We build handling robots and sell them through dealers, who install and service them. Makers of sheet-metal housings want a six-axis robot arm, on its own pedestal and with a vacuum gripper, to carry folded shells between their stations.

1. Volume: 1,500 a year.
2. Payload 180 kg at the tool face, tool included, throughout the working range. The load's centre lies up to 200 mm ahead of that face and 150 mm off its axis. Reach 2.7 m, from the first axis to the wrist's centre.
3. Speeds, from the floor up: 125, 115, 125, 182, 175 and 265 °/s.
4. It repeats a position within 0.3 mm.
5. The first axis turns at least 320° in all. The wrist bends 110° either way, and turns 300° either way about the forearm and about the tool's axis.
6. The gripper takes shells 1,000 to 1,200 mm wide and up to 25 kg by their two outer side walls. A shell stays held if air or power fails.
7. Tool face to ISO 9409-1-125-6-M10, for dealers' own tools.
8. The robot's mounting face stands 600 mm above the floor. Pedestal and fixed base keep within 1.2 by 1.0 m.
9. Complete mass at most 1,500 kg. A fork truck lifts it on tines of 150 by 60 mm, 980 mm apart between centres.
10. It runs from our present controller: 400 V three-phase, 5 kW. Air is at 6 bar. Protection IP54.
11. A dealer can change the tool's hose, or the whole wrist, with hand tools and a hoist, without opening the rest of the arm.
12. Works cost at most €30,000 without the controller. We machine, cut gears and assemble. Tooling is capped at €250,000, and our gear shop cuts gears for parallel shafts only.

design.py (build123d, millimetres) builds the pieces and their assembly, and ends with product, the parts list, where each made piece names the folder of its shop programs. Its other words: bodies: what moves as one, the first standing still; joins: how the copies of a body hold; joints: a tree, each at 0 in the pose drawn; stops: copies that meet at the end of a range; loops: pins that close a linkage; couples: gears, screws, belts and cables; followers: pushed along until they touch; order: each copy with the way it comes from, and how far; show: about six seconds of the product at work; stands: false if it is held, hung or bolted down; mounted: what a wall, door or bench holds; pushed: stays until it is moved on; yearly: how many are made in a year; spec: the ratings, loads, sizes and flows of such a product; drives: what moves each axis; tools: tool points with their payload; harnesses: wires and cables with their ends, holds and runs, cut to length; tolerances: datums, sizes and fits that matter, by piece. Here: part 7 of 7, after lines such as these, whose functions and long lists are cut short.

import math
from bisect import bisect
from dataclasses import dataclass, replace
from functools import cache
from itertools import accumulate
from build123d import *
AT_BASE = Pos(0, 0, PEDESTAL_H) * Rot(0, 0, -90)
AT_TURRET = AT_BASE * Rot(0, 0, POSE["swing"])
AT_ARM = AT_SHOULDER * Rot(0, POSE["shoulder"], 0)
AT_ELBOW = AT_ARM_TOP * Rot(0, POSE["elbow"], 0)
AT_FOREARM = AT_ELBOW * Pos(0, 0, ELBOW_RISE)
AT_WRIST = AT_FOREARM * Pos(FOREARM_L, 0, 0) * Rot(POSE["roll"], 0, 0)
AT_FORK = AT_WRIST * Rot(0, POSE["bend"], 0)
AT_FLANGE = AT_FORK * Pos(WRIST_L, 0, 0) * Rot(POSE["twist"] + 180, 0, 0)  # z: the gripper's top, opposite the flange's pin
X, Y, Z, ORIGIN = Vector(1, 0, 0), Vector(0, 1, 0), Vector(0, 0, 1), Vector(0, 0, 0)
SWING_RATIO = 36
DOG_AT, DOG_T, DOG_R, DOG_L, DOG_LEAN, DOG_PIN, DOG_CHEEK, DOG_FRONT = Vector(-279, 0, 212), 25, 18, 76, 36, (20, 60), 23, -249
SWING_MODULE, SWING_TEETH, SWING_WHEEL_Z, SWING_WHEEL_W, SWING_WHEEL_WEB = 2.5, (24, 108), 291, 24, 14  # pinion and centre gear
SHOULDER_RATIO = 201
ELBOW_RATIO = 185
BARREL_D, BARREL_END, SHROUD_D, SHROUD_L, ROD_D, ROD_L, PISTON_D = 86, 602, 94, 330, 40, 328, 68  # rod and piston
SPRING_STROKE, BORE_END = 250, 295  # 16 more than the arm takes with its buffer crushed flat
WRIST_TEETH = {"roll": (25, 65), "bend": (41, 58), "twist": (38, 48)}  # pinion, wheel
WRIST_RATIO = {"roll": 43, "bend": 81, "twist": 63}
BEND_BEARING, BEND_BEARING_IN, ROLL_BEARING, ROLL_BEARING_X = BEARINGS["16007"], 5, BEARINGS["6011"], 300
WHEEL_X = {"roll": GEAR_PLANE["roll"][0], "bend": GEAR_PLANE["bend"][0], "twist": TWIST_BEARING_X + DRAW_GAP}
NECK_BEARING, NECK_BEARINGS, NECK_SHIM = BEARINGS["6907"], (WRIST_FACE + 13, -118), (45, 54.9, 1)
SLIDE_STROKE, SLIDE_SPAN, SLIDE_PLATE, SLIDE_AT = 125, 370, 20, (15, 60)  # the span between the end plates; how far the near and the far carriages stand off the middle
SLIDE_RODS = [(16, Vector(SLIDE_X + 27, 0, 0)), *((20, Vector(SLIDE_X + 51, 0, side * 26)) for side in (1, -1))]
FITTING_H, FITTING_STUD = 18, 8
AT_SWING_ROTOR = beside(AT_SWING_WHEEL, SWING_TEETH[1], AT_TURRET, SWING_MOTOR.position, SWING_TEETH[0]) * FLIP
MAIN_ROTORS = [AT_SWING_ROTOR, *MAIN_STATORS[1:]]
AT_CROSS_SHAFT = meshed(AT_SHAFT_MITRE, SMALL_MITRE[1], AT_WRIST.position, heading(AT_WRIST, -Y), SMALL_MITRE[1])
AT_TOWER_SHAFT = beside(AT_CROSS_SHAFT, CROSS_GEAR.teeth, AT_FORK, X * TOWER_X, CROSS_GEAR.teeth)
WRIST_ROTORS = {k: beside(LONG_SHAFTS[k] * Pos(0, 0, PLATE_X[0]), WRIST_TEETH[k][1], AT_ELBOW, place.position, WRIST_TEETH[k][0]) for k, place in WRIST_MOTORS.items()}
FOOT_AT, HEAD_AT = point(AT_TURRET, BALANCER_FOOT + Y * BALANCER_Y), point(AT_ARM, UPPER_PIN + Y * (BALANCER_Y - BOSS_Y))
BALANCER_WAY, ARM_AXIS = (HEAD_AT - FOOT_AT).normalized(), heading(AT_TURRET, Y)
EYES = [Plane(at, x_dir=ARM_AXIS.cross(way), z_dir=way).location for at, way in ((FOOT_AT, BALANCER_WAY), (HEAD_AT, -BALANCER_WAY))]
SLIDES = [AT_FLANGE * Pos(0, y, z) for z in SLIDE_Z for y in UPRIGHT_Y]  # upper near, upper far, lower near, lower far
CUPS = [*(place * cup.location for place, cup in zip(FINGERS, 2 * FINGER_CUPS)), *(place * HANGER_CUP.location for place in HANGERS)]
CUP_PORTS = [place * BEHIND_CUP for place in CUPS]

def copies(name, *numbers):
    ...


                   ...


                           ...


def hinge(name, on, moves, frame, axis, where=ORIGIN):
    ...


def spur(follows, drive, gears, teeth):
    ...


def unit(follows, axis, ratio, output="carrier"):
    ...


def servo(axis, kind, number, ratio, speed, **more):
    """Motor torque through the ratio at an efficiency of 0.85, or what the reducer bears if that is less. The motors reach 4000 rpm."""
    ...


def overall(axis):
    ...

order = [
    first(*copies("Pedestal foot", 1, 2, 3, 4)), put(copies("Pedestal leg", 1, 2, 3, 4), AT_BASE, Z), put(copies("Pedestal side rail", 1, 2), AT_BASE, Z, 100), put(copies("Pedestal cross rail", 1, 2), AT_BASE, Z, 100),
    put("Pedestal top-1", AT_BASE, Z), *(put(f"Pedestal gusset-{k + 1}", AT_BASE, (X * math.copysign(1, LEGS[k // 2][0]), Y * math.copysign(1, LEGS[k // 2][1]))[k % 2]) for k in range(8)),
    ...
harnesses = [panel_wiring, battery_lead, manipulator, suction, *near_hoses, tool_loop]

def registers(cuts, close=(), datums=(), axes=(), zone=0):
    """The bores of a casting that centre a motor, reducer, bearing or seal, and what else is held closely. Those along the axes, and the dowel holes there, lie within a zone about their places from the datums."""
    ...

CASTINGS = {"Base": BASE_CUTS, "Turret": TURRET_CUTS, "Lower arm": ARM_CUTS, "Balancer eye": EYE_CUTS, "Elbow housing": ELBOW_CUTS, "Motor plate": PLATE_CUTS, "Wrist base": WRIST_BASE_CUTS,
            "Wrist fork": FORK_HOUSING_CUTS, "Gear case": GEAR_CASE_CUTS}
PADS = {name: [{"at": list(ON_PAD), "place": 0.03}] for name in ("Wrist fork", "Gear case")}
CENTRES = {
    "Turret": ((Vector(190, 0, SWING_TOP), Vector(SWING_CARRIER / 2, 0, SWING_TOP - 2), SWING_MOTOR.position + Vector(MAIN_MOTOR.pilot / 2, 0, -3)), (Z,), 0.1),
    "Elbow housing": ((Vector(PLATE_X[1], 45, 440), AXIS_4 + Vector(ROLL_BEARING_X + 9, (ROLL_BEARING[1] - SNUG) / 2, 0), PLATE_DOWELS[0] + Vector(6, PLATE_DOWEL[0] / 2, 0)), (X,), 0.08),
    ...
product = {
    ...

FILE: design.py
    # Buffers stop swing, shoulder and elbow both ways; the wrist's limits and the shoulder's rear one are the controller's
    "joints": [
        hinge("swing", "base", "turret", AT_TURRET, Z, Z * 225),
        hinge("shoulder", "turret", "lower arm", AT_ARM, Y),
        hinge("elbow", "lower arm", "forearm", AT_ELBOW, Y, Y * 95),
        hinge("roll", "forearm", "wrist base", AT_FOREARM, X, X * 940),
        hinge("bend", "wrist base", "wrist fork", AT_WRIST, Y, Y * 80),
        hinge("twist", "wrist fork", "flange", AT_FORK, X, X * 180),
        hinge("swing wheel", "turret", "swing wheel", AT_TURRET, Z, Z * 240),
        hinge("swing rotor", "turret", "swing rotor", AT_SWING_ROTOR, -Z),
        hinge("shoulder rotor", "turret", "shoulder rotor", MAIN_ROTORS[1], -Z),
        hinge("elbow rotor", "forearm", "elbow rotor", MAIN_ROTORS[2], -Z),
        *(hinge(f"{axis} rotor", "forearm", f"{axis} rotor", frame, Z) for axis, frame in WRIST_ROTORS.items()),
        hinge("roll shaft", "forearm", "roll shaft", AT_FOREARM, X, X * ROLL_BEARING_X),
        hinge("bend shaft", "wrist base", "bend shaft", AT_WRIST, X, X * NECK_BEARINGS[1]),
        hinge("twist shaft", "forearm", "twist shaft", AT_FOREARM, X, X * WHEEL_X["twist"]),
        hinge("bend input", "wrist base", "bend input", AT_WRIST, Y, Y * 80),
        hinge("cross shaft", "wrist fork", "cross shaft", AT_CROSS_SHAFT, Z, Z * 60),
        hinge("tower shaft", "wrist fork", "tower shaft", AT_TOWER_SHAFT, Z, Z * 60),
        hinge("twist input", "wrist fork", "twist input", AT_FORK, X, X * 180),
        hinge("balancer foot", "turret", "balancer barrel", EYES[0], Y),
        {"name": "balancer stroke", "type": "slide", "on": "balancer barrel", "moves": "balancer rod", "at": at(EYES[0], Z * BARREL_END), "axis": way(EYES[0], Z), "range": [3 - SPRING_STROKE, 3]},
        {**hinge("swing dog", "base", "swing dog", AT_BASE, X, DOG_AT), "range": [0, 2 * DOG_LEAN]},
        *({"name": f"slide {n}", "type": "slide", "on": "flange", "moves": f"cup arm {n}", "at": at(place, SLIDE_RODS[0][1]), "axis": way(place, Y), "range": [side * SLIDE_STROKE / 2 - stands for side in (-1, 1)]}
          for n, (place, stands) in enumerate(zip(SLIDES, 2 * SLIDE_AT), 1)),
    ],
    "stops": [{"joint": "swing dog", "at": angle, "between": ["Swing dog-1", buffer]} for angle, buffer in zip((0, 2 * DOG_LEAN), copies("Stop buffer", 4, 5))],
    "followers": [{"joint": "swing dog", "between": ["Swing dog-1", "Turret-1"], "pushed": True}],
    "loops": [{"between": ["balancer rod", "lower arm"], "at": list(HEAD_AT), "axis": list(ARM_AXIS)}],

    # The wrist is coupled: the bend motor also turns with roll, and the twist motor with roll and bend. A couple names one drive
    "couples": [
        unit("swing wheel", "swing", SWING_RATIO), spur("swing rotor", "swing wheel", ["Swing pinion-1", "Swing wheel-1"], SWING_TEETH),
        unit("shoulder rotor", "shoulder", -SHOULDER_RATIO, "case"), unit("elbow rotor", "elbow", -ELBOW_RATIO),
        unit("roll shaft", "roll", WRIST_RATIO["roll"]), unit("bend input", "bend", WRIST_RATIO["bend"]), unit("twist input", "twist", WRIST_RATIO["twist"]),
        {"follows": "bend shaft", "drive": "bend input", "ratio": 1, "between": copies("Bend mitre gear", 1, 2)},
        {"follows": "tower shaft", "drive": "twist input", "ratio": -1, "between": copies("Twist mitre gear", 3, 4)},
        {"follows": "cross shaft", "drive": "tower shaft", "ratio": -1, "between": copies("Cross gear", 1, 2)},
        {"follows": "twist shaft", "drive": "cross shaft", "ratio": 1, "between": copies("Twist mitre gear", 1, 2)},
        *(spur(f"{axis} rotor", f"{axis} shaft", [f"{axis.title()} pinion-1", f"{axis.title()} wheel-1"], teeth) for axis, teeth in WRIST_TEETH.items()),
    ],
    "drives": [
        servo("swing", "Main", 1, SWING_RATIO * SWING_TEETH[1] / SWING_TEETH[0], 125), servo("shoulder", "Main", 2, SHOULDER_RATIO, 115), servo("elbow", "Main", 3, ELBOW_RATIO, 125),
        servo("roll", "Wrist", 1, overall("roll"), 182), servo("bend", "Wrist", 2, overall("bend"), 175, **{"with": "roll"}), servo("twist", "Wrist", 3, overall("twist"), 265, **{"with": "bend"}),
        *({"joint": f"slide {n}", "by": [f"Slide body-{n}", f"Slide carriage-{n}"], "rated": 630, "peak": 630, "speed": 300} for n in (1, 2, 3, 4)),  # at 6 bar
    ],
    "tools": [{"on": "Tool flange-1", "at": at(AT_FLANGE, ORIGIN), "payload_kg": 180}],
    "tolerances": {**{name: registers(cuts, PADS.get(name, ()), *CENTRES.get(name, ())) for name, cuts in CASTINGS.items()}, "together": [["Base", "Pedestal top"]]},
    "order": order,
    "harnesses": harnesses,
    "stands": False,
    "mounted": copies("Pedestal foot", 1, 2, 3, 4),
    "show": [
        {"move": {"swing": 35, "shoulder": 38, "elbow": -28, "bend": -25, "slide 1": -70, "slide 3": -70}, "seconds": 1.4},
        {"move": {"slide 1": 40, "slide 2": -110, "slide 3": 40, "slide 4": -110}, "seconds": 0.6},
        {"move": {"swing": 20, "shoulder": 5, "elbow": -35, "roll": -60, "bend": -20, "twist": 60}, "seconds": 1.1},
        {"move": {"swing": -150, "shoulder": 30, "elbow": -15, "roll": -100, "bend": -25, "twist": 117}, "seconds": 1.8},
        {"move": {"slide 1": 0, "slide 2": 0, "slide 3": 0, "slide 4": 0}, "seconds": 0.5},
        {"move": {"swing": 0, "shoulder": 0, "elbow": 0, "roll": 0, "bend": 0, "twist": 0}, "seconds": 1.6},
    ],
    "spec": {"grams": 1320000,
             "volts": 400, "watts": 5000, "ip": 54, "flows": [{"of": "air", "bar": 1, "in": at(CUPS[0], Z * 55), "out": at(CUP_PORTS[0], Z * (FITTING_H - 4)), "bore": 3.5}]},
}
